Hand-over after Tuesday's visit. The customer builds gripper modules for a large maker of warehouse robots and needs a miniature serial bus servo: a rotary actuator that takes a target angle over a data wire and reports the angle back. They want 10,000 a year. Their own prices are cut at yearly talks and they pass that on, so works cost must start at 28 euros or less and fall 3% a year.

**Fit.** The aluminium bracket is already tooled.
- The opening is 24.5 × 12.3 mm, with 22 mm of depth below the mounting face and 16 mm above it, lever and screw included.
- Fixing is by four M2.5 screws on 28.2 × 7 mm, or two M2 screws on the centreline, 28.2 mm apart.
- The output axis stands 5.9 mm from the middle of the opening. The lead leaves low at that same end.
- The output is the 25-tooth spline of 3.9 mm. We supply a lever for a 1 mm wire rod, farthest hole at 11.5 mm, carrying 2.5 kg.
- Mass is at most 27 g.

**Work.** At 7.4 V:
- 1.08 N·m at stall, for up to one second
- 500°/s unloaded
- 0.3 N·m held without limit, or lifted a third of the time
- 60 N sideways at the lever's height, even during a stall

It must reach any angle in a full turn and know its angle at power-up, in steps of 0.1° or finer. Lost motion at the output is at most 1°, because the gripper places small parts.

**Supply and bus.** 6 to 7.4 V, 3 A at most; one-wire TTL at 115,200 baud; three-pin plug at 2.54 mm pitch. The lead must stand a 10 N tug. Use is indoors and dry, up to 35 °C.

**Our side.** We are a precision machining shop with a small assembly room. Our hobbing machine cuts nothing finer than module 0.3. Assembly is by hand, and the price leaves no time for shimming.

The designer's answer:

**Torque and speed leave a narrow ratio**

The opening is 12.3 mm wide, so I make the body 12 mm wide and take the largest motor that fits: a bought coreless one, 12 mm across and about 15 mm long. Behind its transistors it should give 6 mN·m at stall, and it turns about 26,900 rpm unloaded. With 60% gear efficiency, 1.08 N·m needs a ratio of 1.08 / (0.006 × 0.6) = 300. A speed of 500°/s is 83 rpm and allows at most 26,900 / 83.3 = 323. I settle on 303:1.

Three stages would be cheaper. But the last wheel must fit across a 12 mm body, which at module 0.3 holds that stage to about 3:1. Two stages would then share the other 98:1, about 10:1 each, and even at module 0.15 a 99-tooth wheel is nearly 15 mm across. So there are four stages: 10:53, 16:59, 9:45 and 10:31.

**Eleven millimetres for four meshes**

A motor in line with the output would stack motor, gears and angle sensor in one column, too tall for 22 mm of depth. I stand the motor beside the output, 11 mm away. The first and third gears share a hardened 1.5 mm pin between the two. The second gear turns 0.85 mm beyond the motor's axis, directly above the motor's pinion, so it is shaped like a hat and covers a post that carries its lower bush. Its own pinion has a root circle of only 1.5 mm. A 1.2 mm pin through it would leave a 0.15 mm wall, so this gear is solid and runs on its own journals in two bronze bushes.

The last mesh carries 1.08 N·m / 4.65 mm = 232 N along the pitch circle, 247 N along the line of action. Its wheel is 3 mm wide and lies under the third wheel, whose rim passes the output shaft. That holds the shaft's neck to 3.1 mm, where stall torque makes 16 × 1080 / (π × 3.1³) = 185 MPa in torsion. I estimate under 1000 MPa at the tooth roots and up to 2700 MPa on the flanks at stall. Flank stress goes with the root of torque, so 0.3 N·m gives about 1400 MPa. That calls for case-hardened 16MnCr5, with a case of 0.03 to 0.06 mm so that each tooth keeps a tough core.

We can hob the 0.3 module output wheel, but not the 0.15 and 0.2 module gears. Buying those cut means wheel and pinion made apart and joined, and the first gear's pinion has only 0.32 mm of metal round its bore. I have them moulded in steel powder, each wheel in one piece with its pinion. That saves a joining step; whether 10,000 a year pay for the moulds has to be costed.

**Holding the output**

The bearing centres are 9.35 mm apart. With the mesh 4.5 mm and the lever 14.15 mm above the lower one, the upper bearing sees 247 × 4.5 / 9.35 + 60 × 14.15 / 9.35 = 210 N at worst. A 4 × 9 × 2.5 mm ball bearing is rated at about 225 N static. Plain bushes would be cheaper, but their clearance would add to the lost motion just where nothing divides it. For the price, only the output gets ball bearings; the other gears run on the greased pin and the bushes. Float is set by milled lands and bush ends, so nothing is shimmed.

Lost motion also decides the case. The seats for bearing and pin must lie within 0.02 mm in both halves, and the pin lines the halves up. Moulded plastic would not hold that under load, nor would it carry heat. A steel case would turn some 7 g into 20 g and break the mass limit. Die-cast aluminium would still need its seats, bores and lands milled, so its tool saves little. I mill three pieces from 6061-T6, cutting the seats of each half in one clamping, and anodise them.

**A 12 mm motor in a 12 mm case**

The motor's bore is 12.05 mm, so it breaks through both sides of the body. I open a 3.3 mm window there, which removes the strip where the wall would be thinner than 0.2 mm. At the case's end 0.375 mm of wall remains, backed by the can, so the outside is finished before the bore is opened. The motor is centred by its nose and bonded in. Its pinion has 0.22 mm of metal over the bore, too little for a press fit; a flat drives it and retaining compound holds it.

Four M1.4 × 20 screws run from recesses in the top through the middle body into blind threads in the bottom cover, with 3.7 mm engaged.

**Knowing the angle, shedding the heat**

A potentiometer has a dead zone and wears. I put a diametrically magnetised disc on the shaft's inner end, 1 mm from a 12-bit sensor chip, which gives 360° / 4096 = 0.088° and needs no stop. The magnet's carrier is 3.9 mm across, so it passes the 4 mm bearing and the shaft lifts out whole.

Beside the motor there is room for boards of only about 9 × 10 mm, so two are stacked on pin headers. The upper one carries sensor and controller and is screwed to the bay's ceiling. The lower one carries the motor bridge, and a soft pad leads its heat to the bottom cover. Three supply and data wires and two motor wires are soldered to its open underside. A rubber grommet bonded on the lead hands a pull to the case. The controller limits current to 3 A and cuts a stall after one second.

The winding has 7.4 V / 3 A = 2.5 Ω. I estimate 0.44 A to hold 0.3 N·m, which is 0.5 W, and 1.1 A to lift it, which is 3 W, or 1 W averaged over a third of the time. The case has about 23 cm² of surface. At 10 W/m²K this heat alone warms it by some 22 K holding and 43 K lifting; friction in motor and gears adds more at speed, the motor bridge adds a little and the bracket takes some away. In a 35 °C room, unchecked lifting could thus bring the case to 78 °C or more, and metal burns a finger within a second from about 65 °C. The controller therefore reads a thermistor at the motor's can and puts off every further move while that shows 60 °C or more, which leaves 5 K for its error and for warmth from the gears. Unloaded moves count too, as at full speed they turn 7.4 × 0.38 = 2.8 W into heat. Holding goes on: its 0.5 W and up to 7.4 V × 20 mA = 0.15 W in the boards bring the case to some 63 °C, so the bracket must take 0.1 W or the next move waits.

**Putting it together**

Lower bearing, pin and lower bush are pressed into the middle body, then the motor with its pinion is bonded in. The first and second gears follow, then output and third gear together, greased. The gear cover goes on with its own bearing and bush. The boards go in from below, the wires are soldered, and the bottom cover closes over the grommet. The lever, glass-filled nylon, is pushed on the spline and screwed. For service the lever comes off first, then the four screws free both covers and the gears lift out; the bonded motor stays with the middle body.

**What holds and what doesn't**

- Fit: met. It reaches 19.4 mm (of 22) below the mounting face and 14.2 mm (of 16) above it, lever screw included. It takes 24 × 12 mm of the opening's 24.5 × 12.3 mm, and holes, axis, lead and spline are as asked.
- Mass: met on estimate, about 23 g of 27 g.
- Stall torque: 0.006 × 303 × 0.6 = 1.09 N·m. That needs gears of 60%, to be tested, and a cold winding. At 60 °C copper resists 16% more, which leaves some 0.95 N·m, a miss: the motor must give 6 mN·m warm.
- Speed: 26,900 / 303 is 89 rpm or 533°/s; 7% in hand, but on estimated friction, so to be measured.
- 0.3 N·m, held or lifted: it covers 2.5 kg at 11.5 mm, which is 0.28 N·m. Temperature is to be tested, in the customer's bracket. A lift at full speed, some 370°/s or 6.4 rad/s under this load, draws 7.4 × 1.1 = 8.1 W and gives the load 0.3 × 6.4 = 1.9 W. The other 6.2 W is heat, 2.1 W averaged over a third of the time, or 2.2 W with the boards. At the controller's limit of 60 °C the case alone sheds 10 × 0.0023 × 25 = 0.6 W, so the bracket must take 1.6 W if such lifting is to fill a third of the time. If it takes less, the controller spaces the lifts out and this need is missed, unless the case gets 4 cm² more surface for each 0.1 W that is lacking. The customer must tell us what the bracket takes.
- Side load of 60 N at stall: met at 1.08 N·m, with 210 N against 225 N. Gears better than 67%, or a motor that gives 6 mN·m warm and so more when cold, could raise the stall torque enough to use that up, so the controller must cap it at 1.08 N·m. The margin is only 7% and ratings for this bearing size differ between makers, so the purchase order asks for 225 N.
- Full turn, angle at power-up and 0.1° steps: met, at 0.088°.
- Lost motion: about 0.82° at nominal sizes, of which the last mesh's thinned teeth give 0.015 / 4.65 mm = 0.18°. Over the tolerances I expect one set in twenty to exceed 1° at a given angle, and one in four at its worst angle. The target is therefore met only by sorting: the end test seeks the worst angle, and the gears of rejected sets are paired anew, which is handwork that the price has to carry.
- Supply, bus and plug: met by the current limit, the one-wire bus and the three-pin plug.
- 10 N tug on the lead: to be tested.
- Works cost: not costed, so neither the 28 euros nor the yearly 3% is shown; quotes and hand times, sorting included, are needed before release. Ball bearings at the output only, a case without casting tools and no shims serve it.

Weak spots remain. If the rod jams in the lever's outer hole, stall torque puts 1.08 / 0.0115 = 94 N on the shaft. With the lever on the side where this adds to the mesh force, the upper bearing sees 261 N, above its rating, and in the hole at 6.5 mm the rod's force would be 166 N. The data sheet's limit of 70 N doesn't prevent that, so it stays open: the upper bearing needs a rating of 370 N, or the customer must accept less stall torque on the lever. The centre pin bends with an estimated 900 MPa at stall, and there is no clutch, so stall stays a short-time rating. The flanks' 2700 MPa has yet to be checked against the moulded steel's limit. Seams and windows are unsealed, which suits only dry rooms.

design.py (build123d, millimetres) builds the pieces and their assembly, and ends with product, the parts list, where each made piece names the folder of its shop programs. Its other words: bodies: what moves as one, the first standing still; joins: how the copies of a body hold; joints: a tree, each at 0 in the pose drawn; couples: gears, screws, belts and cables; cables: drawn only; order: each copy with the way it comes from, and how far; show: about six seconds of the product at work; stands: false if it is held, hung or bolted down; mounted: what a wall, door or bench holds; yearly: how many are made in a year; spec: the ratings, loads, sizes and flows of such a product; drives: what moves each axis; tools: tool points with their payload; tolerances: datums, sizes and fits that matter, by piece. Part 1 of 2:

FILE: design.py
"""Miniature TTL serial bus servo: coreless motor, four spur stages, magnetic encoder, milled aluminium case."""

import math

from build123d import *


# The servo's own frame: X along the ears, Y across the case, Z from the bottom face along the output shaft.
# Names that end in _Z are heights in that frame; the three case pieces share its origin.

# ---------------------------------------------------------------- case, outside
CASE_L, CASE_W, CASE_R = 23, 12, 1
LOWER_SEAM_Z, UPPER_SEAM_Z, ROOF_Z = 8, 18.5, 25.2
BOTTOM_CHAMFER, ROOF_CHAMFER, EDGE_BREAK = 0.4, 0.3, 0.15
EAR_SPAN, EAR_W, EAR_Z, EAR_T, EAR_R, EAR_ROOT_R = 32, 11.8, 19.4, 1, 1, 0.5
EAR_HOLE_D, EAR_HOLE_PITCH, EAR_SLOT_W = 2.8, (28.2, 7), 2.5  # mounting face: four M2.5 holes and two slots
EAR_BREAK_X = (12.6, 13.6)  # the ears' edges are broken from here outward, below and above
WINDOW_W, WINDOW_Z = 3.3, 3
RECESS_R, RECESS_Z = 2.9, 24.3  # corner recesses for the screw heads
HOOD_W, HOOD_X, HOOD_Z = 10.4, -3.3, 26.6  # raised roof over the third wheel and round the upper bearing
BOSS_D, RIB_W, RIB_BLEND_R = 10, 4.4, 2.2  # the crown: a boss round the upper bearing and a rib over the gears' seats
CROWN_Z, CROWN_BEVEL, CROWN_ANGLE = 28.55, 0.65, 60  # it leaves 0.8 over the upper bearing, and its edge is bevelled

# ---------------------------------------------------------------- gear train
# At stall the teeth see under 1000 MPa at the root and 2700 MPa on the flank, so the steel is case hardened;
# at the rated torque the flanks see 1400 MPa.
PRESSURE_ANGLE = 20
THINNING = (0.1, 0.1, 0.06, 0.025)  # of the module, off each tooth; with the play of pin, journals and bearings, 0.8 degree of backlash at the output
MODULE = (0.15, 0.15, 0.2, 0.3)
PINION_TEETH = (10, 16, 9, 10)
WHEEL_TEETH = (53, 59, 45, 31)
CENTRES = (4.65, 5.5, 5.5, 6.35)  # the last two are spread, which thickens their wheels' roots
PINION_SHIFT = (0.45, 0.45, 0.5, 0.6)
WHEEL_SHIFT = (-0.918, -1.207, 0.033, 0.141)  # what the centres leave for the wheel
PINION_ADDENDUM = (0.85, 0.9, 0.9, 0.88)  # topped to keep a land
WHEEL_ADDENDUM = (0.9, 0.9, 1, 0.92)  # topped to keep the tip clearance
PINION_FILLET, WHEEL_FILLET = 0.38, (0.7, 0.7, 0.5, 0.5)  # root radii, of the module; the first two wheels' slim teeth take the largest
TIP_CHAMFER = 0.1  # at the ends of teeth that float past a fillet or another gear's tips
SKIN_DEPTHS = (0.03, 0.04, 0.05, 0.06)  # hard case of the first, second, third and output gear, which leaves each tooth a tough core
RATIO = [w / p for p, w in zip(PINION_TEETH, WHEEL_TEETH)]  # 303:1 in all
MOTOR_X = -5.1
CENTRE_X = MOTOR_X + CENTRES[0]
SECOND_X = CENTRE_X - CENTRES[1]
OUTPUT_X = CENTRE_X + CENTRES[3]
CENTRE_PIN_D, CENTRE_PIN_L = 1.5, 10  # the first and third gears run in grease on this hardened pin; at stall it bends with 900 MPa
BUSH = (1.2, 2, 1.5)  # bore, outside, length; the second gear's pinion is too small for a bore, and has a journal at each end
GEAR_PLAY, RUNNING_PLAY, PILOT_PLAY, SLIP_PLAY, SEAT_PRESS = 0.015, 0.03, 0.02, 0.005, 0.01  # on the diameter
SEAT_POSITION, BORE_POSITION = 0.02, 0.02  # zones for the case's seats, and for a gear's bore within its teeth
BORE_BAND = [-0.004, 0.012]  # of a reamed bore, gauged after hardening
LAND_D, LAND_H, GEAR_FLOAT = 2.6, 0.1, 0.08  # the gears float between two raised lands, or between the bushes' ends
MOTOR_SHAFT_D, SHAFT_FLAT, PINION_Z, PINION_H = 0.8, 0.1, 18, 1.1  # the pinion is too thin to press: a flat drives it, and retaining compound keeps it on
FIRST_Z, FIRST_WHEEL_H, FIRST_H = UPPER_SEAM_Z, 0.55, 1.45
THIRD_Z, THIRD_PINION_H, THIRD_H = FIRST_Z + FIRST_H, 3.25, 4.8
TRAIN_TOP_Z = THIRD_Z + THIRD_H
SECOND_Z, SECOND_WHEEL_H = 19.15, 0.7
SECOND_H = TRAIN_TOP_Z - SECOND_Z
HAT_D, HAT_BORE_D, HAT_WEB_T = 6, 4.6, 0.9  # the second wheel is a hat over the lower bush's post
STUB_D, STUB_L, STUB_CHAMFER = BUSH[0] - GEAR_PLAY, 1.4, 0.15
BORE_LEAD_IN = 0.05
PINION_BORE, CENTRE_BORE = MOTOR_SHAFT_D + PILOT_PLAY, CENTRE_PIN_D + GEAR_PLAY  # broached; reamed

# ---------------------------------------------------------------- output shaft
BEARING, BEARING_EDGE = (4, 9, 2.5), 0.1  # open 684: bore, outside, width; its static rating is 225 N
LOWER_BEARING_Z, COLLAR_Z, SHAFT_FLOAT = 15.8, 25.05, 0.1  # the float outlasts the sizes' scatter, so the case screws never load the balls
UPPER_BEARING_Z = COLLAR_Z + SHAFT_FLOAT
JOURNAL_D = BEARING[0] - 0.005  # g5: the shaft slides into its bearings, and lifts out with its magnet once the cover is off
RELIEF_D, RELIEF_W = 3.7, 0.4  # grinding relief at each shoulder
SHAFT_END_Z, SHAFT_TOP_Z = 15.6, 31.2
SHOULDER_D, NECK_D, NECK_R, COLLAR_D, COLLAR_H = 4.5, 3.1, 0.2, 4.8, 0.2
OUTPUT_WHEEL_Z, OUTPUT_WHEEL_H = 20.05, 3
SHAFT_CHAMFER = 0.2
SPLINE_TEETH, SPLINE_D, SPLINE_ROOT_D, SPLINE_LAND = 25, 3.9, 3.5, 0.1  # 25T micro servo spline, 4 mm size
SPLINE_Z = 28.6
SHAFT_LEVELS = [round(z - SHAFT_END_Z, 2) for z in (LOWER_BEARING_Z + BEARING[2], OUTPUT_WHEEL_Z, COLLAR_Z, SPLINE_Z, SHAFT_TOP_Z)]
HORN_THREAD, HORN_PITCH, HORN_SCREW_L, HORN_SCREW_HEAD = 2.3, 0.4, 5.4, (4.2, 1.4)
HORN_TAP_DEPTH, HORN_DRILL_DEPTH = 5, 5.6
STEM_D, STEM_L, STEM_HOLE_DEPTH, STEM_PRESS = 1.5, 2, 2.6, 0.025
CARRIER_D, CARRIER_H, CARRIER_EDGE, GLUE_PLAY = 3.9, 3.7, 0.1, 0.05  # the carrier passes through the lower bearing
MAGNET_D, MAGNET_H = 3, 1.5  # magnetised across its diameter, 1 mm from the sensor chip
MAGNET_Z = SHAFT_END_Z - CARRIER_H

# ---------------------------------------------------------------- horn
HORN_Z, HORN_HUB_D, HORN_WEB_T, HORN_ARM_T = 28.75, 6.2, 1, 2
HORN_REACH, HORN_TIP_R, HORN_HOLE_D, HORN_HOLE_PITCH, HORN_HOLES = 11.5, 1.7, 1.2, 2.5, 3
HORN_EDGE_R, HORN_SCREW_HOLE_D = 0.8, 2.5
SPLINE_GRIP = 0.015  # on the radius: the socket is a push fit, with no lost motion
HORN_TOP_Z = SHAFT_TOP_Z + HORN_WEB_T

# ---------------------------------------------------------------- motor
MOTOR_D, MOTOR_FACE_Z = 12, 17.4
MOTOR_BORE_D, MOTOR_RELIEF_D = MOTOR_D + GLUE_PLAY, MOTOR_D + 0.1  # bonded in the middle body, free in the bottom cover
CAN_L, CAN_EDGE_R, CRIMP_W, CRIMP_NOTCH = 13.5, 0.5, 0.8, 0.4
CAP_D, CAP_H, CRIMP_SINK = 11.9, 0.8, 0.3
MOTOR_REAR_Z = MOTOR_FACE_Z - CAN_L - CAP_H
CAN_WALL, NOSE_D, NOSE_H = 0.5, 3.5, 0.5
CORE_D, CORE_L, WINDING_D, WINDING_WALL = 9, 10.6, 10.6, 0.6  # fixed magnet and cup winding
TAIL_D, TAIL_H, TAG, TAG_AT = 4, 0.7, (1.6, 1, 0.9), (3.2, 1.3)  # rear bearing and solder tags
CAPACITOR = (0.8, 1.6, 0.8)  # 0603; soldered between the tags, it shorts the brushes' noise before the wires

# ---------------------------------------------------------------- case, inside
SCREW_D, SCREW_PITCH, SCREW_L, SCREW_HEAD = 1.4, 0.3, 20, (2, 0.5)
SCREW_GRID, SCREW_HOLE_D, SCREW_TAP_DEPTH, SCREW_DRILL_DEPTH = (20.6, 9.6), 1.5, 4.2, 4.8
FLOOR_Z = 0.8
BAY_W, BAY_X0, BAY_X1, BAY_CORNER, BAY_R = 10.2, 1.4, 10.8, 2.5, 1.6  # electronics bay
BAY_X = (BAY_X0 + BAY_X1) / 2
BOARD_SEAT_Z, SENSOR_POCKET, SENSOR_POCKET_Z = 10.1, (5, 9), 14.7
TAIL_GROOVE, TAIL_GROOVE_Z = (6.2, 2.2), 11  # clears the headers' solder joints
BOARD_SCREW_L, BOARD_SCREW_SPAN, BOARD_TAP_DEPTH, BOARD_DRILL_DEPTH = 3, 7.2, 2.8, 3.3
LIP_L, LIP_T, LIP_H, LIP_X, LIP_PLAY = 4.4, 0.4, 0.5, 5.2, 0.03  # lips that clock the bottom cover
REBATE_L, REBATE_H, REBATE_R = 6.6, 0.6, 1.1
NOTCH_W, NOTCH_Z = 4.6, 2.25  # the lead leaves low, so that the servo tilts into its cut-out lead first
GEAR_BAY_W, GEAR_BAY_X, GEAR_BAY_Z, SPIGOT_H, SPIGOT_PLAY = 10.2, -5.6, 23.3, 0.5, 0.015
FIRST_POCKET_D, THIRD_POCKET_D, SECOND_POCKET_D = 8.2, 9.65, 4.2
POST_D, POST_Z = 4, 21.1  # carries the lower bush above the motor pinion
LOWER_BUSH_Z, UPPER_BUSH_Z = POST_Z + LAND_H - BUSH[2], TRAIN_TOP_Z + GEAR_FLOAT
HAT_DEPTH = POST_Z + LAND_H - SECOND_Z
NOSE_SEAT_D, NOSE_SEAT_Z = NOSE_D + PILOT_PLAY, 18  # the motor's nose sets the first mesh
PINION_POCKET_D, PINION_POCKET_Z = 2.4, 19.25
CARRIER_HOLE_D, SHAFT_HOLE_D = 4.4, 4.1  # the cover closes on the shaft with a greased gap of 0.05, which shields the upper bearing
RING_RELIEF_D, RING_RELIEF_H = 7, 0.1  # the seats' floors touch the outer rings only
PIN_ROOM = 0.3  # more than a dowel's length scatters
PIN_SEAT_Z = MOTOR_FACE_Z + CENTRE_PIN_L + PIN_ROOM
CEILING_Z = UPPER_BUSH_Z + LAND_H
LEAD_IN, SEAT_LEAD_IN, MOTOR_LEAD_IN = 0.15, 0.25, 0.1  # what the thin walls leave room for
BEARING_SEAT_D, BUSH_SEAT_D = BEARING[1] - SEAT_PRESS, BUSH[1] - SEAT_PRESS
PIN_HOLE_D, PIN_SEAT_D = CENTRE_PIN_D - SEAT_PRESS, CENTRE_PIN_D + SLIP_PLAY  # pressed in the deck, a slip fit in the cover
DECK_Z, UPPER_SEAT_Z = UPPER_SEAM_Z + SPIGOT_H, UPPER_BEARING_Z + BEARING[2]

# ---------------------------------------------------------------- electrics
BOARD_T, BOARD_GAP, SENSOR_BOARD_PLAY, POWER_BOARD_PLAY = 0.8, 4, 0.1, 0.25
SENSOR_BOARD_Z = BOARD_SEAT_Z - BOARD_T
POWER_BOARD_Z = SENSOR_BOARD_Z - BOARD_GAP - BOARD_T
POWER_BOARD_X0, POWER_BOARD_X1 = 0.85, 10.15  # before its play: it reaches from the motor's can to the grommet
SCREW_SLOT_W, DRIVER_SLOT_W = 1.45, 2.2  # the screws clock the sensor board, and are reached through the power board
HEADER_PINS, HEADER_PITCH, HEADER_X, HEADER_Y = 5, 1, 5.8, 4
HEADER_W, HEADER_PIN_D, HEADER_HOLE_D, HEADER_TAIL = 1.2, 0.4, 0.5, 1.2
LEAD_D, LEAD_PITCH, LEAD_BEND_R = 1.1, 1.15, 3.3  # three wires of 26 AWG
LEAD_PAD_X, LEAD_PAD_PITCH = 7.4, 1.7
MOTOR_WIRE_D, MOTOR_PADS = 0.8, ((5, -0.3), (5, -2.15))
SLEEVE_X, SLEEVE_H, FLANGE_X, FLANGE_LAP = 9.3, 2.2, 10, 0.7  # the grommet is bonded on the lead; its flange hands a pull to the case
LEAD_Z = NOTCH_Z + SLEEVE_H / 2
GROMMET_SQUEEZE = 0.2
INSULATOR_T, INSULATOR_MARGIN = 0.125, 0.3
THERMAL_PAD, THERMAL_PAD_AT, THERMAL_PAD_PLAY = (5, 4, 4), (3.8, 2.75), 0.2  # squeezed 0.3 under the power board, it leads the bridge's heat to the case
BULK_AT, BULK_DENT = (3.33, 2.75), (1.7, 0.9, 0.8)  # the bulk capacitor on that side of the board, and the dent that it presses
PLUG, PLUG_PITCH, PLUG_AT = (8, 14, 2.6), 2.54, (22, 32.5)  # three-pin servo plug, 2.54 mm pitch


# ================================================================ outlines
def level(z):
    return Plane.XY.offset(z)


def from_below(x, z):
    """A face that looks down, for holes that run upward."""
    return Plane((x, 0, z), z_dir=(0, 0, -1))


def case_outline():
    with BuildSketch() as outline:
        RectangleRounded(CASE_L, CASE_W, CASE_R)
    return outline.sketch


def ear_outline():
    with BuildSketch() as outline:
        RectangleRounded(EAR_SPAN, EAR_W, EAR_R)
        with GridLocations(EAR_SPAN, 0, 2, 1):
            SlotCenterToCenter(EAR_SPAN - EAR_HOLE_PITCH[0], EAR_SLOT_W, mode=Mode.SUBTRACT)
    return outline.sketch


def bay_outline(x0=BAY_X0, x1=BAY_X1, inset=0):
    """The electronics bay from x0 to x1, its far corners cut off to leave the screw posts."""
    y, cut = BAY_W / 2, BAY_CORNER - (BAY_X1 - x1)
    with BuildSketch() as outline:
        Polygon((x0, -y), (x1 - cut, -y), (x1, cut - y), (x1, y - cut), (x1 - cut, y), (x0, y), align=None)
        fillet(outline.vertices(), BAY_R)
        if inset:
            offset(amount=-inset, mode=Mode.REPLACE)
    return outline.sketch


def well_outline(inset=0):
    """The bottom cover's well: the bay, carried on round the motor's rear."""
    with BuildSketch() as outline:
        add(bay_outline(x0=MOTOR_X - BAY_R))
        with Locations((MOTOR_X, 0)):
            Rectangle(BAY_W, BAY_W, align=(Align.MAX, Align.CENTER), mode=Mode.SUBTRACT)
            Circle(BAY_W / 2)
        if inset:
            offset(amount=-inset, mode=Mode.REPLACE)
    return outline.sketch


def lip_outline():
    with BuildSketch() as outline:
        with Locations((LIP_X, 0)):
            with GridLocations(0, BAY_W + LIP_T, 1, 2):
                Rectangle(LIP_L, LIP_T)
    return outline.sketch


def rebate_outline():
    with BuildSketch() as outline:
        with Locations((LIP_X, 0)):
            RectangleRounded(REBATE_L, BAY_W + 2 * (LIP_T + LIP_PLAY), REBATE_R)
    return outline.sketch


def gear_bay_outline(inset=0):
    with BuildSketch() as outline:
        with Locations(((GEAR_BAY_X + OUTPUT_X) / 2, 0)):
            SlotCenterToCenter(OUTPUT_X - GEAR_BAY_X, GEAR_BAY_W - 2 * inset)
    return outline.sketch


def insulator_outline():
    """The well's floor, with a notch in which the thermal pad stands on the metal."""
    with BuildSketch() as outline:
        add(well_outline(INSULATOR_MARGIN))
        with Locations(THERMAL_PAD_AT):
            Rectangle(*(size + 2 * THERMAL_PAD_PLAY for size in THERMAL_PAD[:2]), mode=Mode.SUBTRACT)
    return outline.sketch


def sensor_pocket_outline():
    with BuildSketch() as outline:
        with Locations((BAY_X, 0)):
            RectangleRounded(*SENSOR_POCKET, BAY_R)
    return outline.sketch


def tail_groove_outline(side):
    with BuildSketch() as outline:
        with Locations((HEADER_X, side * HEADER_Y)):
            SlotOverall(*TAIL_GROOVE)
    return outline.sketch


def hood_outline():
    with BuildSketch() as outline:
        with Locations(((HOOD_X + OUTPUT_X) / 2, 0)):
            SlotCenterToCenter(OUTPUT_X - HOOD_X, HOOD_W)
    return outline.sketch


def crown_outline():
    """The rib over the gears' seats, blended into the bearing boss."""
    with BuildSketch() as outline:
        with Locations(((SECOND_X + OUTPUT_X) / 2, 0)):
            SlotCenterToCenter(OUTPUT_X - SECOND_X, RIB_W)
        with Locations((OUTPUT_X, 0)):
            Circle(BOSS_D / 2)
        fillet(outline.vertices().filter_by_position(Axis.X, CENTRE_X, OUTPUT_X), RIB_BLEND_R)
    return outline.sketch


def polar(radius, angle):
    return radius * math.cos(angle), radius * math.sin(angle)


def tip_radius(module, teeth, shift, addendum):
    return module * (teeth / 2 + addendum + shift)


def gear_outline(module, teeth, shift, addendum, root_fillet, thinning, on_left):
    """Involute spur teeth with filleted roots. The left gear of a mesh has a gap toward +X, the right one a tooth toward -X."""
    alpha, step = math.radians(PRESSURE_ANGLE), 2 * math.pi / teeth
    base, root = module * teeth / 2 * math.cos(alpha), module * (teeth / 2 - 1.25 + shift)
    tip, radius = tip_radius(module, teeth, shift, addendum), root_fillet * module
    involute = lambda angle: math.tan(angle) - angle
    half = lambda r: (math.pi / 2 + 2 * shift * math.tan(alpha) - thinning) / teeth + involute(alpha) - involute(math.acos(min(base / r, 1)))
    # The fillet leaves the root circle at the heel and meets the flank at the waist; below the base circle the flank is radial
    centre = root + radius
    waist, heel = math.sqrt(centre**2 - radius**2), half(base) + math.asin(radius / centre)
    if waist > base:
        waist, heel = math.hypot(base, math.sqrt(centre**2 - base**2) - radius), half(centre) + radius / base
    foot, mid = max(base, waist), step / 2 if on_left else math.pi
    with BuildLine() as tooth:
        for side in (-1, 1):
            Spline(*[polar(r, mid + side * half(r)) for r in (foot + (tip - foot) * share for share in (0, 0.15, 0.5, 1))])
            if waist < foot:
                Line(polar(waist, mid + side * half(foot)), polar(foot, mid + side * half(foot)))
            RadiusArc(polar(waist, mid + side * half(foot)), polar(root, mid + side * heel), side * radius)
        ThreePointArc(polar(tip, mid - half(tip)), polar(tip, mid), polar(tip, mid + half(tip)))
        ThreePointArc(polar(root, mid + heel), polar(root, mid + step / 2), polar(root, mid + step - heel))
    with BuildSketch() as outline:
        make_face([edge.rotate(Axis.Z, k * 360 / teeth) for k in range(teeth) for edge in tooth.edges()])
    return outline.sketch


def pinion_outline(stage):
    return gear_outline(MODULE[stage], PINION_TEETH[stage], PINION_SHIFT[stage], PINION_ADDENDUM[stage], PINION_FILLET, THINNING[stage], stage != 1)


def wheel_outline(stage):
    return gear_outline(MODULE[stage], WHEEL_TEETH[stage], WHEEL_SHIFT[stage], WHEEL_ADDENDUM[stage], WHEEL_FILLET[stage], THINNING[stage], stage == 1)


def wheel_radius(stage):
    return tip_radius(MODULE[stage], WHEEL_TEETH[stage], WHEEL_SHIFT[stage], WHEEL_ADDENDUM[stage])


def tip_chamfer_outline(stage, z, inward):
    """What is turned off a wheel's rim at its face z; inward is the way along Z into the wheel."""
    rim = wheel_radius(stage)
    with BuildSketch(Plane.XZ) as corner:
        Polygon((rim - TIP_CHAMFER, z), (rim + TIP_CHAMFER, z), (rim + TIP_CHAMFER, z + 2 * inward * TIP_CHAMFER), align=None)
    return corner.sketch


def flatted_outline(diameter):
    """The end of the motor's shaft, or the bore that takes it."""
    with BuildSketch() as outline:
        Circle(diameter / 2)
        with Locations((diameter / 2 - SHAFT_FLAT, 0)):
            Rectangle(diameter, diameter, align=(Align.MIN, Align.CENTER), mode=Mode.SUBTRACT)
    return outline.sketch


def spline_points(grip=0):
    step, tip, root = 2 * math.pi / SPLINE_TEETH, SPLINE_D / 2 - grip, SPLINE_ROOT_D / 2 - grip
    land = SPLINE_LAND / SPLINE_D
    tooth = ((root, land - step / 2), (tip, -land), (tip, land), (root, step / 2 - land))
    return [polar(r, k * step + angle) for k in range(SPLINE_TEETH) for r, angle in tooth]


def circles(part, z, diameter):
    """The round edges of that diameter at height z."""
    return part.edges().filter_by(GeomType.CIRCLE).filter_by(lambda e: abs(e.radius - diameter / 2) < 1e-3 and abs(e.arc_center.Z - z) < 1e-3)


ON_BASE = (Align.CENTER, Align.CENTER, Align.MIN)
UNDER_TOP = (Align.CENTER, Align.CENTER, Align.MAX)
SCREW_PLACES = [(x * SCREW_GRID[0] / 2, y * SCREW_GRID[1] / 2) for x in (-1, 1) for y in (-1, 1)]
BOARD_SCREW_PLACES = [(BAY_X + x * BOARD_SCREW_SPAN / 2, 0) for x in (-1, 1)]


# ================================================================ case
def make_bottom_cover():
    with BuildPart() as cover:
        extrude(case_outline(), LOWER_SEAM_Z)
        chamfer(cover.edges().group_by(Axis.Z)[0], BOTTOM_CHAMFER)
        extrude(level(FLOOR_Z) * well_outline(), LOWER_SEAM_Z, mode=Mode.SUBTRACT)
        with Locations((MOTOR_X, 0, WINDOW_Z)):  # the motor's relief breaks out into a window on each side
            Box(WINDOW_W, 2 * CASE_W, LOWER_SEAM_Z, align=ON_BASE, mode=Mode.SUBTRACT)
        with Locations((MOTOR_X, 0, LOWER_SEAM_Z)):
            CounterSinkHole(MOTOR_RELIEF_D / 2, MOTOR_RELIEF_D / 2 + MOTOR_LEAD_IN, LOWER_SEAM_Z - WINDOW_Z, 90)
        extrude(level(LOWER_SEAM_Z) * rebate_outline(), -REBATE_H, mode=Mode.SUBTRACT)
        with Locations((CASE_L / 2, 0, NOTCH_Z)):  # notch for the lead
            Box(2 * BAY_CORNER, NOTCH_W, LOWER_SEAM_Z, align=ON_BASE, mode=Mode.SUBTRACT)
        with Locations(*[(x, y, LOWER_SEAM_Z) for x, y in SCREW_PLACES]):  # M1.4 blind
            Hole(SCREW_D / 2, SCREW_TAP_DEPTH)
            Hole((SCREW_D - SCREW_PITCH) / 2, SCREW_DRILL_DEPTH)
    return cover.part


def make_middle_body():
    with BuildPart() as body:
        extrude(level(LOWER_SEAM_Z) * case_outline(), UPPER_SEAM_Z - LOWER_SEAM_Z)
        extrude(level(LOWER_SEAM_Z) * lip_outline(), -LIP_H)
        # Gear deck with its spigot, the lower bush's post and the first gear's land
        extrude(level(UPPER_SEAM_Z) * gear_bay_outline(SPIGOT_PLAY), SPIGOT_H)
        chamfer(body.edges().group_by(Axis.Z)[-1], LEAD_IN)
        with Locations((SECOND_X, 0, DECK_Z)):
            Cylinder(POST_D / 2, POST_Z - DECK_Z, align=ON_BASE)
        with Locations((CENTRE_X, 0, FIRST_Z - LAND_H)):
            Cylinder(FIRST_POCKET_D / 2, POST_Z, align=ON_BASE, mode=Mode.SUBTRACT)
            Cylinder(LAND_D / 2, LAND_H, align=ON_BASE)
        # Motor bore and its two windows
        with Locations((MOTOR_X, 0, MOTOR_FACE_Z)):
            Box(WINDOW_W, 2 * CASE_W, MOTOR_FACE_Z, align=UNDER_TOP, mode=Mode.SUBTRACT)
        with Locations(from_below(MOTOR_X, LOWER_SEAM_Z)):
            CounterSinkHole(MOTOR_BORE_D / 2, MOTOR_BORE_D / 2 + MOTOR_LEAD_IN, MOTOR_FACE_Z - LOWER_SEAM_Z, 90)
        with Locations((MOTOR_X, 0, MOTOR_FACE_Z)):  # seat of the motor's nose and room for its pinion
            Cylinder(NOSE_SEAT_D / 2, NOSE_SEAT_Z - MOTOR_FACE_Z, align=ON_BASE, mode=Mode.SUBTRACT)
            Cylinder(PINION_POCKET_D / 2, PINION_POCKET_Z - MOTOR_FACE_Z, align=ON_BASE, mode=Mode.SUBTRACT)
        chamfer(circles(body, MOTOR_FACE_Z, NOSE_SEAT_D), LEAD_IN)
        # Electronics bay; the sensor board is screwed to its ceiling
        extrude(level(BOARD_SEAT_Z) * bay_outline(), -BOARD_SEAT_Z, mode=Mode.SUBTRACT)
        extrude(level(BOARD_SEAT_Z) * sensor_pocket_outline(), SENSOR_POCKET_Z - BOARD_SEAT_Z, mode=Mode.SUBTRACT)
        for side in (-1, 1):
            extrude(level(BOARD_SEAT_Z) * tail_groove_outline(side), TAIL_GROOVE_Z - BOARD_SEAT_Z, mode=Mode.SUBTRACT)
        with Locations(*[(x, y, BOARD_SEAT_Z) for x, y in BOARD_SCREW_PLACES]):  # M1.4 blind
            Cylinder(SCREW_D / 2, BOARD_TAP_DEPTH, align=ON_BASE, mode=Mode.SUBTRACT)
            Cylinder((SCREW_D - SCREW_PITCH) / 2, BOARD_DRILL_DEPTH, align=ON_BASE, mode=Mode.SUBTRACT)
        # Seats of the lower bearing, the centre pin and the lower bush
        with Locations((OUTPUT_X, 0, DECK_Z)):
            CounterSinkHole(BEARING_SEAT_D / 2, BEARING_SEAT_D / 2 + SEAT_LEAD_IN, DECK_Z - LOWER_BEARING_Z, 90)
            Hole(RING_RELIEF_D / 2, DECK_Z - LOWER_BEARING_Z + RING_RELIEF_H)
            Hole(CARRIER_HOLE_D / 2, DECK_Z - SENSOR_POCKET_Z)
        with Locations((CENTRE_X, 0, FIRST_Z)):
            CounterSinkHole(PIN_HOLE_D / 2, PIN_HOLE_D / 2 + BORE_LEAD_IN, FIRST_Z - MOTOR_FACE_Z, 90)
        with Locations((SECOND_X, 0, POST_Z)):
            CounterSinkHole(BUSH_SEAT_D / 2, BUSH_SEAT_D / 2 + BORE_LEAD_IN, POST_Z - LOWER_BUSH_Z, 90)
        with Locations(*SCREW_PLACES):
            Cylinder(SCREW_HOLE_D / 2, ROOF_Z, align=ON_BASE, mode=Mode.SUBTRACT)
    return body.part


def make_gear_cover():
    ear_top = EAR_Z + EAR_T
    with BuildPart() as ear_blank:  # the outline of body and ears, with broken edges toward the tips
        extrude(level(EAR_Z) * ear_outline(), EAR_T)
        chamfer(ear_blank.edges().filter_by(Plane.XY), EDGE_BREAK)
        for x, z in zip(EAR_BREAK_X, (UPPER_SEAM_Z, ROOF_Z)):
            with BuildSketch(level(EAR_Z + EAR_T / 2)):
                add(ear_outline())
                Rectangle(2 * x, CASE_W, mode=Mode.INTERSECT)
                add(case_outline())
            extrude(amount=z - EAR_Z - EAR_T / 2)
    with BuildPart() as cover:
        extrude(level(UPPER_SEAM_Z) * case_outline(), ROOF_Z - UPPER_SEAM_Z)
        with Locations((0, 0, EAR_Z)):
            Box(EAR_SPAN + CASE_W, 2 * CASE_W, EAR_T, align=ON_BASE)
        roots = cover.edges().filter_by(Plane.XY).filter_by_position(Axis.Z, EAR_Z, ear_top)
        fillet(roots.filter_by(lambda e: abs(e.center().X) < EAR_SPAN / 2 and abs(e.center().Y) < 0.75 * CASE_W), EAR_ROOT_R)
        add(ear_blank.part, mode=Mode.INTERSECT)
        chamfer(cover.edges().group_by(Axis.Z)[-1], ROOF_CHAMFER)
        for face in (level(ear_top), from_below(0, EAR_Z)):
            with Locations(face), GridLocations(*EAR_HOLE_PITCH, 2, 2):
                CounterSinkHole(EAR_HOLE_D / 2, EAR_HOLE_D / 2 + BORE_LEAD_IN, EAR_T, 90)
        with Locations((0, 0, RECESS_Z)), GridLocations(CASE_L, CASE_W, 2, 2):
            Cylinder(RECESS_R, ROOF_Z, align=ON_BASE, mode=Mode.SUBTRACT)
        # Hood and crown
        extrude(level(ROOF_Z) * hood_outline(), HOOD_Z - ROOF_Z)
        extrude(level(HOOD_Z) * crown_outline(), CROWN_Z - HOOD_Z)
        top = cover.faces().sort_by(Axis.Z)[-1]
        chamfer(top.edges(), CROWN_BEVEL, angle=CROWN_ANGLE, reference=top)
        # Gear pockets, with the third gear's land
        extrude(level(UPPER_SEAM_Z) * gear_bay_outline(), GEAR_BAY_Z - UPPER_SEAM_Z, mode=Mode.SUBTRACT)
        for x, diameter in ((CENTRE_X, THIRD_POCKET_D), (SECOND_X, SECOND_POCKET_D)):
            with Locations((x, 0, GEAR_BAY_Z)):
                Cylinder(diameter / 2, CEILING_Z - GEAR_BAY_Z, align=ON_BASE, mode=Mode.SUBTRACT)
        with Locations((CENTRE_X, 0, CEILING_Z)):
            Cylinder(LAND_D / 2, LAND_H, align=UNDER_TOP)
        # Seats of the upper bearing, the centre pin and the upper bush
        with Locations(from_below(OUTPUT_X, GEAR_BAY_Z)):
            CounterSinkHole(BEARING_SEAT_D / 2, BEARING_SEAT_D / 2 + SEAT_LEAD_IN, UPPER_SEAT_Z - GEAR_BAY_Z, 90)
            Hole(RING_RELIEF_D / 2, UPPER_SEAT_Z + RING_RELIEF_H - GEAR_BAY_Z)
            Hole(SHAFT_HOLE_D / 2, CROWN_Z - GEAR_BAY_Z)
        with Locations(from_below(CENTRE_X, UPPER_BUSH_Z)):
            CounterSinkHole(PIN_SEAT_D / 2, PIN_SEAT_D / 2 + SEAT_LEAD_IN, PIN_SEAT_Z - UPPER_BUSH_Z, 90)
        with Locations(from_below(SECOND_X, CEILING_Z)):
            CounterSinkHole(BUSH_SEAT_D / 2, BUSH_SEAT_D / 2 + LEAD_IN, BUSH[2] - LAND_H, 90)
        with Locations(*SCREW_PLACES):
            Cylinder(SCREW_HOLE_D / 2, ROOF_Z, align=ON_BASE, mode=Mode.SUBTRACT)
    return cover.part


# ================================================================ gears
# Modules under 0.3 are moulded in steel powder in one piece with their pinions, not hobbed
# No grinding wheel enters their bores or the second gear's hat, so the faces there stay as cut or moulded
def make_motor_pinion():
    with BuildPart() as gear:
        extrude(pinion_outline(0), PINION_H)
        extrude(flatted_outline(PINION_BORE), PINION_H, mode=Mode.SUBTRACT)
    return gear.part


def make_first_gear():
    with BuildPart() as gear:
        extrude(wheel_outline(0), FIRST_WHEEL_H)
        extrude(pinion_outline(1), FIRST_H)
        Hole(CENTRE_BORE / 2)
        chamfer(circles(gear, 0, CENTRE_BORE), BORE_LEAD_IN)
    return gear.part


def make_second_gear():
    stub_ends = (HAT_DEPTH - STUB_L, SECOND_H + STUB_L)
    with BuildPart() as gear:
        extrude(wheel_outline(1), SECOND_WHEEL_H)
        Cylinder(HAT_D / 2, HAT_DEPTH + HAT_WEB_T, align=ON_BASE)
        extrude(pinion_outline(2), SECOND_H)
        Cylinder(HAT_BORE_D / 2, HAT_DEPTH, align=ON_BASE, mode=Mode.SUBTRACT)
        fillet(circles(gear, HAT_DEPTH + HAT_WEB_T, HAT_D), HAT_WEB_T / 2)
        with Locations((0, 0, stub_ends[0])):
            Cylinder(STUB_D / 2, stub_ends[1] - stub_ends[0], align=ON_BASE)
        chamfer([edge for z in stub_ends for edge in circles(gear, z, STUB_D)], STUB_CHAMFER)
        fillet(circles(gear, HAT_DEPTH, STUB_D) + circles(gear, SECOND_H, STUB_D), BEARING_EDGE)
    return gear.part


def make_third_gear():
    with BuildPart() as gear:
        extrude(pinion_outline(3), THIRD_H)
        extrude(level(THIRD_PINION_H) * wheel_outline(2), THIRD_H - THIRD_PINION_H)
        for z, inward in ((THIRD_PINION_H, 1), (THIRD_H, -1)):  # clears the fillets of the output shaft's neck
            revolve(tip_chamfer_outline(2, z, inward), Axis.Z, mode=Mode.SUBTRACT)
        Hole(CENTRE_BORE / 2)
        chamfer(circles(gear, 0, CENTRE_BORE), BORE_LEAD_IN)
    return gear.part


# The blank is moulded with its spline, which a hob can't run out of; the wheel is hobbed
def make_output_gear():
    """Wheel, journals and spline in one piece; the origin is at the shaft's inner end."""
    seat, wheel, collar, spline, top = SHAFT_LEVELS
    with BuildPart() as gear:
        for diameter, z0, z1 in ((JOURNAL_D, 0, seat - RELIEF_W), (RELIEF_D, seat - RELIEF_W, seat), (SHOULDER_D, seat, wheel), (NECK_D, wheel, collar),
                                 (COLLAR_D, collar - COLLAR_H, collar), (RELIEF_D, collar, collar + RELIEF_W), (JOURNAL_D, collar + RELIEF_W, spline)):
            with Locations((0, 0, z0)):
                Cylinder(diameter / 2, z1 - z0, align=ON_BASE)
        extrude(level(wheel) * wheel_outline(3), OUTPUT_WHEEL_H)
        revolve(tip_chamfer_outline(3, wheel, 1), Axis.Z, mode=Mode.SUBTRACT)  # clears the first pinion's tips
        fillet(circles(gear, wheel + OUTPUT_WHEEL_H, NECK_D) + circles(gear, collar - COLLAR_H, NECK_D) + circles(gear, wheel, SHOULDER_D), NECK_R)
        chamfer(circles(gear, 0, JOURNAL_D), SHAFT_CHAMFER)
        with BuildSketch(level(spline)):
            Polygon(*spline_points(), align=None)
        extrude(amount=top - spline)
        with BuildSketch(Plane.XZ):  # lead-in for the horn
            Polygon((SPLINE_D / 2 - SHAFT_CHAMFER, top), (SPLINE_D / 2 + SHAFT_CHAMFER, top - 2 * SHAFT_CHAMFER), (SPLINE_D / 2 + SHAFT_CHAMFER, top), align=None)
        revolve(axis=Axis.Z, mode=Mode.SUBTRACT)
        with Locations((0, 0, top)):  # M2.3 for the horn screw
            Hole(HORN_THREAD / 2, HORN_TAP_DEPTH)
            Hole((HORN_THREAD - HORN_PITCH) / 2, HORN_DRILL_DEPTH)
        with Locations(from_below(0, 0)):
            CounterSinkHole(STEM_D / 2, STEM_D / 2 + LEAD_IN, STEM_HOLE_DEPTH, 90)
    return gear.part


def make_magnet_carrier():
    with BuildPart() as carrier:
        Cylinder(CARRIER_D / 2, CARRIER_H, align=ON_BASE)
        Cylinder((STEM_D + STEM_PRESS) / 2, CARRIER_H + STEM_L, align=ON_BASE)
        chamfer(circles(carrier, CARRIER_H + STEM_L, STEM_D + STEM_PRESS) + circles(carrier, CARRIER_H, CARRIER_D), SHAFT_CHAMFER)
        Cylinder((MAGNET_D + GLUE_PLAY) / 2, MAGNET_H, align=ON_BASE, mode=Mode.SUBTRACT)
        chamfer(circles(carrier, 0, MAGNET_D + GLUE_PLAY) + circles(carrier, 0, CARRIER_D), CARRIER_EDGE)
    return carrier.part


def horn_outline():
    lean = math.asin((HORN_HUB_D / 2 - HORN_TIP_R) / HORN_REACH)
    (hub_x, hub_y), (tip_x, tip_y) = (polar(r, math.pi / 2 + lean) for r in (HORN_HUB_D / 2, HORN_TIP_R))
    with BuildSketch() as outline:
        with BuildLine():
            ThreePointArc((hub_x, -hub_y), (HORN_HUB_D / 2, 0), (hub_x, hub_y))
            ThreePointArc((tip_x - HORN_REACH, tip_y), (-HORN_REACH - HORN_TIP_R, 0), (tip_x - HORN_REACH, -tip_y))
            for side in (-1, 1):
                Line((hub_x, side * hub_y), (tip_x - HORN_REACH, side * tip_y))
        make_face()
    return outline.sketch


def make_horn():
    height = HORN_TOP_Z - HORN_Z
    with BuildPart() as horn:
        extrude(level(height) * horn_outline(), HORN_ARM_T, dir=(0, 0, -1))
        fillet(horn.edges().group_by(Axis.Z)[-1], HORN_EDGE_R)
        Cylinder(HORN_HUB_D / 2, height - HORN_ARM_T, align=ON_BASE)
        with BuildSketch():  # 25T socket
            Polygon(*spline_points(SPLINE_GRIP), align=None)
        extrude(amount=height - HORN_WEB_T, mode=Mode.SUBTRACT)
        Cone(SPLINE_D / 2 + LEAD_IN, SPLINE_D / 2 - 3 * LEAD_IN, 4 * LEAD_IN, align=ON_BASE, mode=Mode.SUBTRACT)
        Hole(HORN_SCREW_HOLE_D / 2)
        with Locations(*[(k * HORN_HOLE_PITCH - HORN_REACH, 0) for k in range(HORN_HOLES)]):
            Hole(HORN_HOLE_D / 2)
    return horn.part


# ================================================================ electrics
def header_holes():
    return [(HEADER_X + (k - (HEADER_PINS - 1) / 2) * HEADER_PITCH, side * HEADER_Y) for side in (1, -1) for k in range(HEADER_PINS)]


def make_board(x0, x1, play, slot_w):
    """A board in the bay's outline, with a slot from each end to one of the two screws."""
    with BuildPart() as board:
        extrude(bay_outline(x0, x1, play), BOARD_T)
        with BuildSketch(), Locations((BAY_X, 0)), GridLocations(2 * BOARD_SCREW_SPAN, 0, 2, 1):
            SlotCenterToCenter(BOARD_SCREW_SPAN, slot_w)
        extrude(amount=BOARD_T, mode=Mode.SUBTRACT)
        with Locations(*header_holes()):
            Hole(HEADER_HOLE_D / 2)
    return board.part


def make_sensor_board():
    return make_board(BAY_X0, BAY_X1, SENSOR_BOARD_PLAY, SCREW_SLOT_W)


def make_power_board():
    return make_board(POWER_BOARD_X0, POWER_BOARD_X1, POWER_BOARD_PLAY, DRIVER_SLOT_W)


def make_insulator():
    with BuildPart() as sheet:
        extrude(insulator_outline(), INSULATOR_T)
    return sheet.part


def lead_slot():
    with BuildSketch(Plane.YZ) as slot:
        SlotCenterToCenter(2 * LEAD_PITCH, LEAD_D)
    return slot.sketch


def make_grommet():
    """Fills the notch, flush with the case; X runs outward along the lead's axis."""
    foot, top, from_corner = -SLEEVE_H / 2, LOWER_SEAM_Z - LEAD_Z, (Align.MIN, Align.CENTER, Align.MIN)
    with BuildPart() as grommet:
        with BuildSketch(level(foot - FLANGE_LAP)):  # the flange lies against the well's end
            add(bay_outline())
            with Locations((FLANGE_X, 0)):
                Rectangle(BAY_W, BAY_W, align=(Align.MIN, Align.CENTER), mode=Mode.INTERSECT)
        extrude(amount=top - foot + FLANGE_LAP + GROMMET_SQUEEZE)
        with Locations((FLANGE_X, 0, foot)):
            Box(CASE_L / 2 - FLANGE_X, NOTCH_W, top - foot + GROMMET_SQUEEZE, align=from_corner)
        with Locations((SLEEVE_X, 0, foot)):
            Box(FLANGE_X - SLEEVE_X, NOTCH_W, SLEEVE_H, align=from_corner)
        extrude(lead_slot(), CASE_L, mode=Mode.SUBTRACT)
    return grommet.part


# ================================================================ bought parts
def make_motor_can():
    """Steel can with its nose bearing and fixed magnet; the origin is on the front face."""
    radius = MOTOR_D / 2
    with BuildPart() as can:
        Cylinder(radius, CAN_L, align=UNDER_TOP)
        fillet(circles(can, 0, 2 * radius), CAN_EDGE_R)
        with Locations((0, 0, -CAN_WALL)):
            Cylinder(radius - CAN_WALL, CAN_L, align=UNDER_TOP, mode=Mode.SUBTRACT)
            Cylinder(CORE_D / 2, CORE_L, align=UNDER_TOP)
        Cylinder(NOSE_D / 2, NOSE_H, align=ON_BASE)
        Hole((MOTOR_SHAFT_D + RUNNING_PLAY) / 2)
        with Locations((0, 0, -CAN_L)), PolarLocations(radius, 2, 90):  # a crimp tab between two notches, on each side
            with GridLocations(0, CRIMP_W + CRIMP_NOTCH, 1, 2):
                Box(4 * CAN_WALL, CRIMP_NOTCH, CRIMP_NOTCH, align=ON_BASE, mode=Mode.SUBTRACT)
        for side in (-1, 1):
            with BuildSketch(Plane.YZ):
                inner, outer = side * (radius - CAN_WALL), side * (radius - GLUE_PLAY)
                Polygon((inner, -CAN_L), (outer, -CAN_L), (side * (radius - CRIMP_SINK), -CAN_L - CAP_H), (inner, -CAN_L - CAP_H), align=None)
            extrude(amount=CRIMP_W / 2, both=True)
    return can.part


def make_motor_cap():
    """Brush cap with the rear bearing and two solder tags; the origin is at the can's rear end."""
    plug_r = MOTOR_D / 2 - CAN_WALL
    with BuildPart() as cap:
        Cylinder(CAP_D / 2, CAP_H, align=UNDER_TOP)
        Cylinder(plug_r, CAN_WALL, align=ON_BASE)
        with GridLocations(0, 2 * (plug_r + CAN_WALL), 1, 2):
            Box(CRIMP_W, 2 * CAN_WALL, 4 * CAP_H, mode=Mode.SUBTRACT)
        with Locations((0, 0, -CAP_H)):
            Cylinder(TAIL_D / 2, TAIL_H, align=UNDER_TOP)
            with Locations((TAG_AT[0], 0)), GridLocations(0, 2 * TAG_AT[1], 1, 2):
                Box(*TAG, align=UNDER_TOP)
        Hole((MOTOR_SHAFT_D + RUNNING_PLAY) / 2)
    return cap.part


def make_motor_rotor():
    """Shaft with its self-supporting cup winding; the origin is on the motor's front face."""
    hub_z, rear_z = -CAN_WALL - CORE_L - WINDING_WALL, -CAN_L - CAP_H - TAIL_H
    with BuildPart() as rotor:
        with Locations((0, 0, hub_z - WINDING_WALL)):
            Cylinder(WINDING_D / 2, CORE_L + WINDING_WALL, align=ON_BASE)
        with Locations((0, 0, hub_z)):
            Cylinder(WINDING_D / 2 - WINDING_WALL, CAN_L, align=ON_BASE, mode=Mode.SUBTRACT)
        with Locations((0, 0, rear_z)):
            Cylinder(MOTOR_SHAFT_D / 2, PINION_Z - MOTOR_FACE_Z - rear_z, align=ON_BASE)
        extrude(level(PINION_Z - MOTOR_FACE_Z) * flatted_outline(MOTOR_SHAFT_D), PINION_H)
        chamfer(rotor.edges().group_by(Axis.Z)[-1], BORE_LEAD_IN)
    return rotor.part


def make_bearing_ring(outer):
    bore, outside, width = BEARING
    inner_ring_d, fitting_d = bore + (outside - bore) * 0.325, outside if outer else bore
    with BuildPart() as ring:
        with BuildSketch():
            Circle((outside if outer else inner_ring_d) / 2)
            Circle((inner_ring_d + BEARING_EDGE if outer else bore) / 2, mode=Mode.SUBTRACT)
        extrude(amount=width)
        chamfer(circles(ring, 0, fitting_d) + circles(ring, width, fitting_d), BEARING_EDGE)
    return ring.part


def make_pin(diameter, length):
    with BuildPart() as pin:
        Cylinder(diameter / 2, length, align=ON_BASE)
        chamfer(pin.edges().filter_by(GeomType.CIRCLE), diameter / 10)
    return pin.part


def make_bush():
    bore, outside, length = BUSH
    with BuildPart() as bush:
        Cylinder(outside / 2, length, align=ON_BASE)
        Hole(bore / 2)
        chamfer(bush.edges().filter_by(GeomType.CIRCLE), BEARING_EDGE)
    return bush.part


def make_magnet():
    with BuildPart() as magnet:
        Cylinder(MAGNET_D / 2, MAGNET_H, align=ON_BASE)
        chamfer(magnet.edges().filter_by(GeomType.CIRCLE), LEAD_IN)
    return magnet.part


def make_screw(diameter, length, head):
    """Pan head with a cross recess; the origin is under the head."""
    head_d, head_h = head
    with BuildPart() as screw:
        Cylinder(head_d / 2, head_h, align=ON_BASE)
        fillet(circles(screw, head_h, head_d), head_h / 2)
        Cylinder(diameter / 2, length, align=UNDER_TOP)
        chamfer(circles(screw, -length, diameter), diameter / 10)
        for plane in (Plane.XZ, Plane.YZ):
            with BuildSketch(plane), Locations((0, head_h)):
                Trapezoid(0.6 * head_d, 0.7 * head_h, 55, rotation=180, align=(Align.CENTER, Align.MIN))
            extrude(amount=head_d / 14, both=True, mode=Mode.SUBTRACT)
    return screw.part


def make_header_body():
    """The board stacker's insulator; the origin is on the lower board."""
    with BuildPart() as body:
        Box(HEADER_PINS * HEADER_PITCH, HEADER_W, BOARD_GAP, align=ON_BASE)
        with GridLocations(HEADER_PITCH, 0, HEADER_PINS, 1):
            Hole(HEADER_PIN_D / 2)
    return body.part


def make_capacitor():
    with BuildPart() as chip:
        Box(*CAPACITOR, align=UNDER_TOP)
    return chip.part


def make_thermal_pad():
    """A plain block of soft gap filler, with the dent that it takes when fitted; the origin is on the bottom cover's floor."""
    with BuildPart() as pad:
        with Locations(THERMAL_PAD_AT):
            Box(*THERMAL_PAD, align=ON_BASE)
        with Locations((*BULK_AT, THERMAL_PAD[2])):
            Box(*BULK_DENT, align=UNDER_TOP, mode=Mode.SUBTRACT)
    return pad.part


def make_plug():
    """The wires enter at y = 0; the mouths for 0.64 mm pins are at the far end."""
    width, length, height = PLUG
    with BuildPart() as plug:
        Box(*PLUG, align=(Align.CENTER, Align.MIN, Align.MIN))
        chamfer(plug.edges().filter_by(Axis.Y).group_by(Axis.Z)[-1], height / 4)  # keys it against reversal
        with GridLocations(PLUG_PITCH, 0, 3, 1):
            with Locations((0, length, height / 2)):
                Box(PLUG_PITCH / 3, length, PLUG_PITCH / 3, mode=Mode.SUBTRACT)
            with Locations((0, length / 2, height)):
                Box(PLUG_PITCH / 2, length / 5, height / 4, mode=Mode.SUBTRACT)
    return plug.part


# ================================================================ assembly
SERVO = Location((0, 0, CASE_W / 2), (-90, 0, 0))


def at(x, z, y=0):
    return SERVO * Location((x, y, z))


def point(x, z, y=0):
    return [round(v, 3) for v in at(x, z, y).position]

if __name__ == "__main__":
    case_screw = make_screw(SCREW_D, SCREW_L, SCREW_HEAD)
    header_body, header_pin = make_header_body(), make_pin(HEADER_PIN_D, BOARD_GAP + 2 * HEADER_TAIL)
    board_screw, bush = make_screw(SCREW_D, BOARD_SCREW_L, SCREW_HEAD), make_bush()
    outer_ring, inner_ring = make_bearing_ring(True), make_bearing_ring(False)
    assembly = Compound(children=[
        SERVO * make_middle_body(),  # Middle body-1
        SERVO * make_gear_cover(),  # Gear cover-1
        SERVO * make_bottom_cover(),  # Bottom cover-1
        *[at(x, RECESS_Z, y) * case_screw for x, y in SCREW_PLACES],  # Case screw
        at(MOTOR_X, MOTOR_FACE_Z) * make_motor_can(),  # Motor can-1
        at(MOTOR_X, MOTOR_FACE_Z - CAN_L) * make_motor_cap(),  # Motor cap-1
        at(MOTOR_X, MOTOR_FACE_Z) * make_motor_rotor(),  # Motor rotor-1
        at(MOTOR_X + TAG_AT[0], MOTOR_REAR_Z) * make_capacitor(),  # Suppression capacitor-1
        at(MOTOR_X, PINION_Z) * make_motor_pinion(),  # Motor pinion-1
        at(CENTRE_X, MOTOR_FACE_Z) * make_pin(CENTRE_PIN_D, CENTRE_PIN_L),  # Centre pin-1
        *[at(SECOND_X, z) * bush for z in (LOWER_BUSH_Z, UPPER_BUSH_Z)],  # Bush
        at(CENTRE_X, FIRST_Z) * make_first_gear(),  # First gear-1
        at(SECOND_X, SECOND_Z) * make_second_gear(),  # Second gear-1
        at(CENTRE_X, THIRD_Z) * make_third_gear(),  # Third gear-1
        at(OUTPUT_X, SHAFT_END_Z) * make_output_gear(),  # Output gear-1
        at(OUTPUT_X, LOWER_BEARING_Z) * outer_ring,  # Lower bearing outer ring-1
        at(OUTPUT_X, LOWER_BEARING_Z) * inner_ring,  # Lower bearing inner ring-1
        at(OUTPUT_X, UPPER_BEARING_Z) * outer_ring,  # Upper bearing outer ring-1
        at(OUTPUT_X, UPPER_BEARING_Z) * inner_ring,  # Upper bearing inner ring-1
        at(OUTPUT_X, MAGNET_Z) * make_magnet_carrier(),  # Magnet carrier-1
        at(OUTPUT_X, MAGNET_Z) * make_magnet(),  # Encoder magnet-1
        at(OUTPUT_X, HORN_Z) * make_horn(),  # Horn-1
        at(OUTPUT_X, HORN_TOP_Z) * make_screw(HORN_THREAD, HORN_SCREW_L, HORN_SCREW_HEAD),  # Horn screw-1
        at(0, SENSOR_BOARD_Z) * make_sensor_board(),  # Sensor board-1
        *[at(x, SENSOR_BOARD_Z, y) * Rot(180, 0, 0) * board_screw for x, y in BOARD_SCREW_PLACES],  # Board screw
        at(0, POWER_BOARD_Z) * make_power_board(),  # Power board-1
        *[at(HEADER_X, POWER_BOARD_Z + BOARD_T, y) * header_body for y in (HEADER_Y, -HEADER_Y)],  # Header body
        *[at(x, POWER_BOARD_Z + BOARD_T - HEADER_TAIL, y) * header_pin for x, y in header_holes()],  # Header pin
        at(0, FLOOR_Z) * make_insulator(),  # Insulator-1
        at(0, FLOOR_Z) * make_thermal_pad(),  # Thermal pad-1
        at(0, LEAD_Z) * make_grommet(),  # Grommet-1
        Location(PLUG_AT) * make_plug(),  # Plug-1
    ])

ALUMINIUM, PINION_STEEL, GEAR_STEEL = "aluminium 6061-T6", "alloy steel 42CrMo4", "case-hardening steel 16MnCr5"
MOTOR = "coreless DC motor 12 x 15, 7.4 V, 3 A stall, 30000 rpm, flatted 0.8 mm shaft"
BALL_BEARING = "open ball bearing 618/4, 4 x 9 x 2.5, static rating at least 225 N"
STALL_NM = 1.08
HEADER = "board stacking pin header 1 x 5, 1.0 mm pitch, 1 A"
HEADER_PIN_NAMES = [f"Header pin-{k + 1}" for k in range(2 * HEADER_PINS)]
OUT, IN = [0, 1, 0], [0, -1, 0]  # along the output shaft, and toward the bottom


def thread(male, d, pitch, z0, z1, x=0, y=0):
    return {"male": male, "d": d, "pitch": pitch, "from": [x, y, z0], "to": [x, y, z1]}


def axle(name, x, z):
    return {"name": name, "type": "hinge", "on": "case", "moves": name, "at": point(x, z), "axis": IN}


def gear_seats(bearing_z, pin_z, pin_d):
    """The drawing's tolerances for a case half: the pin's seat is placed from the seam and the bearing's seat, which are milled in the same clamping."""
    bearing, pin = [OUTPUT_X + BEARING_SEAT_D / 2, 0, bearing_z + BEARING[2] / 2], [CENTRE_X + pin_d / 2, 0, pin_z]
    return {"general": "ISO 2768-mK", "datums": [[0, (CASE_W + GEAR_BAY_W) / 4, UPPER_SEAM_Z], bearing, pin],
            "features": [{"at": bearing, "size": "H7", "position": SEAT_POSITION}, {"at": pin, "position": SEAT_POSITION}]}


def lead_wire(k, colour):
    """From its pad under the power board through the grommet, and down past the ear to the plug."""
    y, plug_x, plug_y = k * LEAD_PITCH, PLUG_AT[0] + k * PLUG_PITCH, PLUG_AT[1]
    return {"d": LEAD_D, "finish": f"{colour} plastic", "through": [
        ["case", point(LEAD_PAD_X - LEAD_D / 2, POWER_BOARD_Z - LEAD_D / 2, k * LEAD_PAD_PITCH), [1, 0, 0]],
        ["case", point(SLEEVE_X, LEAD_Z, y), [1, 0, 0]],
        ["case", point(CASE_L / 2, LEAD_Z, y), [1, 0, 0]],
        ["case", point(CASE_L / 2 + LEAD_BEND_R, LEAD_Z + LEAD_BEND_R, y), OUT],
        ["case", point(EAR_SPAN / 2 + LEAD_BEND_R, EAR_Z, y + CASE_W / 4), OUT],
        ["case", [plug_x, plug_y, PLUG[2] / 2], OUT]]}


def motor_wire(side, pad, colour):
    """From its tag on the brush cap to its pad under the power board."""
    tag_z = MOTOR_REAR_Z - TAG[2] - MOTOR_WIRE_D / 2
    return {"d": MOTOR_WIRE_D, "finish": f"{colour} plastic", "through": [
        ["case", point(MOTOR_X + TAG_AT[0], tag_z, side * TAG_AT[1]), [1, 0, 0]],
        ["case", point(POWER_BOARD_X0 + MOTOR_WIRE_D, tag_z, pad[1]), [1, 0, 0]],
        ["case", point(pad[0], POWER_BOARD_Z, pad[1]), OUT]]}


product = {
    "name": "Miniature TTL serial bus servo",
    "yearly": 10000,
    "pieces": {
        "Gear cover": {"folder": "gear_cover", "material": ALUMINIUM, "finish": "black anodised"},
        "Middle body": {"folder": "middle_body", "material": ALUMINIUM, "finish": "#e08a0c anodised",
                        "threads": [thread(False, SCREW_D, SCREW_PITCH, BOARD_SEAT_Z, BOARD_SEAT_Z + BOARD_TAP_DEPTH, x, y) for x, y in BOARD_SCREW_PLACES]},
        "Bottom cover": {"folder": "bottom_cover", "material": ALUMINIUM, "finish": "black anodised",
                         "threads": [thread(False, SCREW_D, SCREW_PITCH, LOWER_SEAM_Z, LOWER_SEAM_Z - SCREW_TAP_DEPTH, x, y) for x, y in SCREW_PLACES]},
        "Motor pinion": {"folder": "motor_pinion", "material": PINION_STEEL, "finish": "steel"},
        "First gear": {"folder": "first_gear", "material": GEAR_STEEL, "finish": "steel"},
        "Second gear": {"folder": "second_gear", "material": GEAR_STEEL, "finish": "steel"},
        "Third gear": {"folder": "third_gear", "material": GEAR_STEEL, "finish": "steel"},
        "Output gear": {"folder": "output_gear", "material": GEAR_STEEL, "finish": "steel",
                        "threads": [thread(False, HORN_THREAD, HORN_PITCH, SHAFT_TOP_Z - SHAFT_END_Z, SHAFT_TOP_Z - SHAFT_END_Z - HORN_TAP_DEPTH)]},
        "Magnet carrier": {"folder": "magnet_carrier", "material": "brass C360", "finish": "brass"},
        "Horn": {"folder": "horn", "material": "PA6-GF30", "finish": "black plastic"},
        "Sensor board": {"folder": "sensor_board", "material": "FR4", "finish": "green plastic"},
        "Power board": {"folder": "power_board", "material": "FR4", "finish": "green plastic"},
        "Insulator": {"folder": "insulator", "material": "PET", "finish": "#c8781e plastic"},
        "Grommet": {"folder": "grommet", "material": "rubber NBR", "finish": "black rubber"},
        "Motor can": {"bought": MOTOR, "material": "steel", "finish": "nickel", "grams": 6.6},
        "Motor cap": {"bought": MOTOR, "material": "PBT-GF30", "finish": "black plastic", "grams": 0.3},
        "Motor rotor": {"bought": MOTOR, "material": "copper", "finish": "copper", "grams": 1.1},
        "Suppression capacitor": {"bought": "ceramic capacitor 0603, 10 nF 50 V, soft terminations", "material": "ceramic", "finish": "#b08a5a plastic", "grams": 0.006},
        **{f"{place} bearing {ring} ring": {"bought": BALL_BEARING, "material": "bearing steel 100Cr6", "finish": "steel", "grams": grams}
           for place in ("Lower", "Upper") for ring, grams in (("outer", 0.42), ("inner", 0.22))},
        "Centre pin": {"bought": "hardened and ground dowel pin 1.5 x 10", "material": "bearing steel 100Cr6", "finish": "steel", "grams": 0.14},
        "Bush": {"bought": "oil-filled sintered bronze bush 1.2 x 2 x 1.5", "material": "sintered bronze", "finish": "bronze", "grams": 0.02},
        "Encoder magnet": {"bought": "NdFeB disc magnet 3 x 1.5, diametrically magnetised", "material": "steel", "finish": "nickel", "grams": 0.08},
        "Board screw": {"bought": "stainless pan head screw M1.4 x 3 with locking patch", "material": "stainless steel 304", "finish": "steel", "grams": 0.03,
                        "threads": [thread(True, SCREW_D, SCREW_PITCH, 0, -BOARD_SCREW_L)]},
        "Case screw": {"bought": "pan head screw M1.4 x 20 with locking patch", "material": "steel", "finish": "blackened steel", "grams": 0.22,
                       "threads": [thread(True, SCREW_D, SCREW_PITCH, 0, -SCREW_L)]},
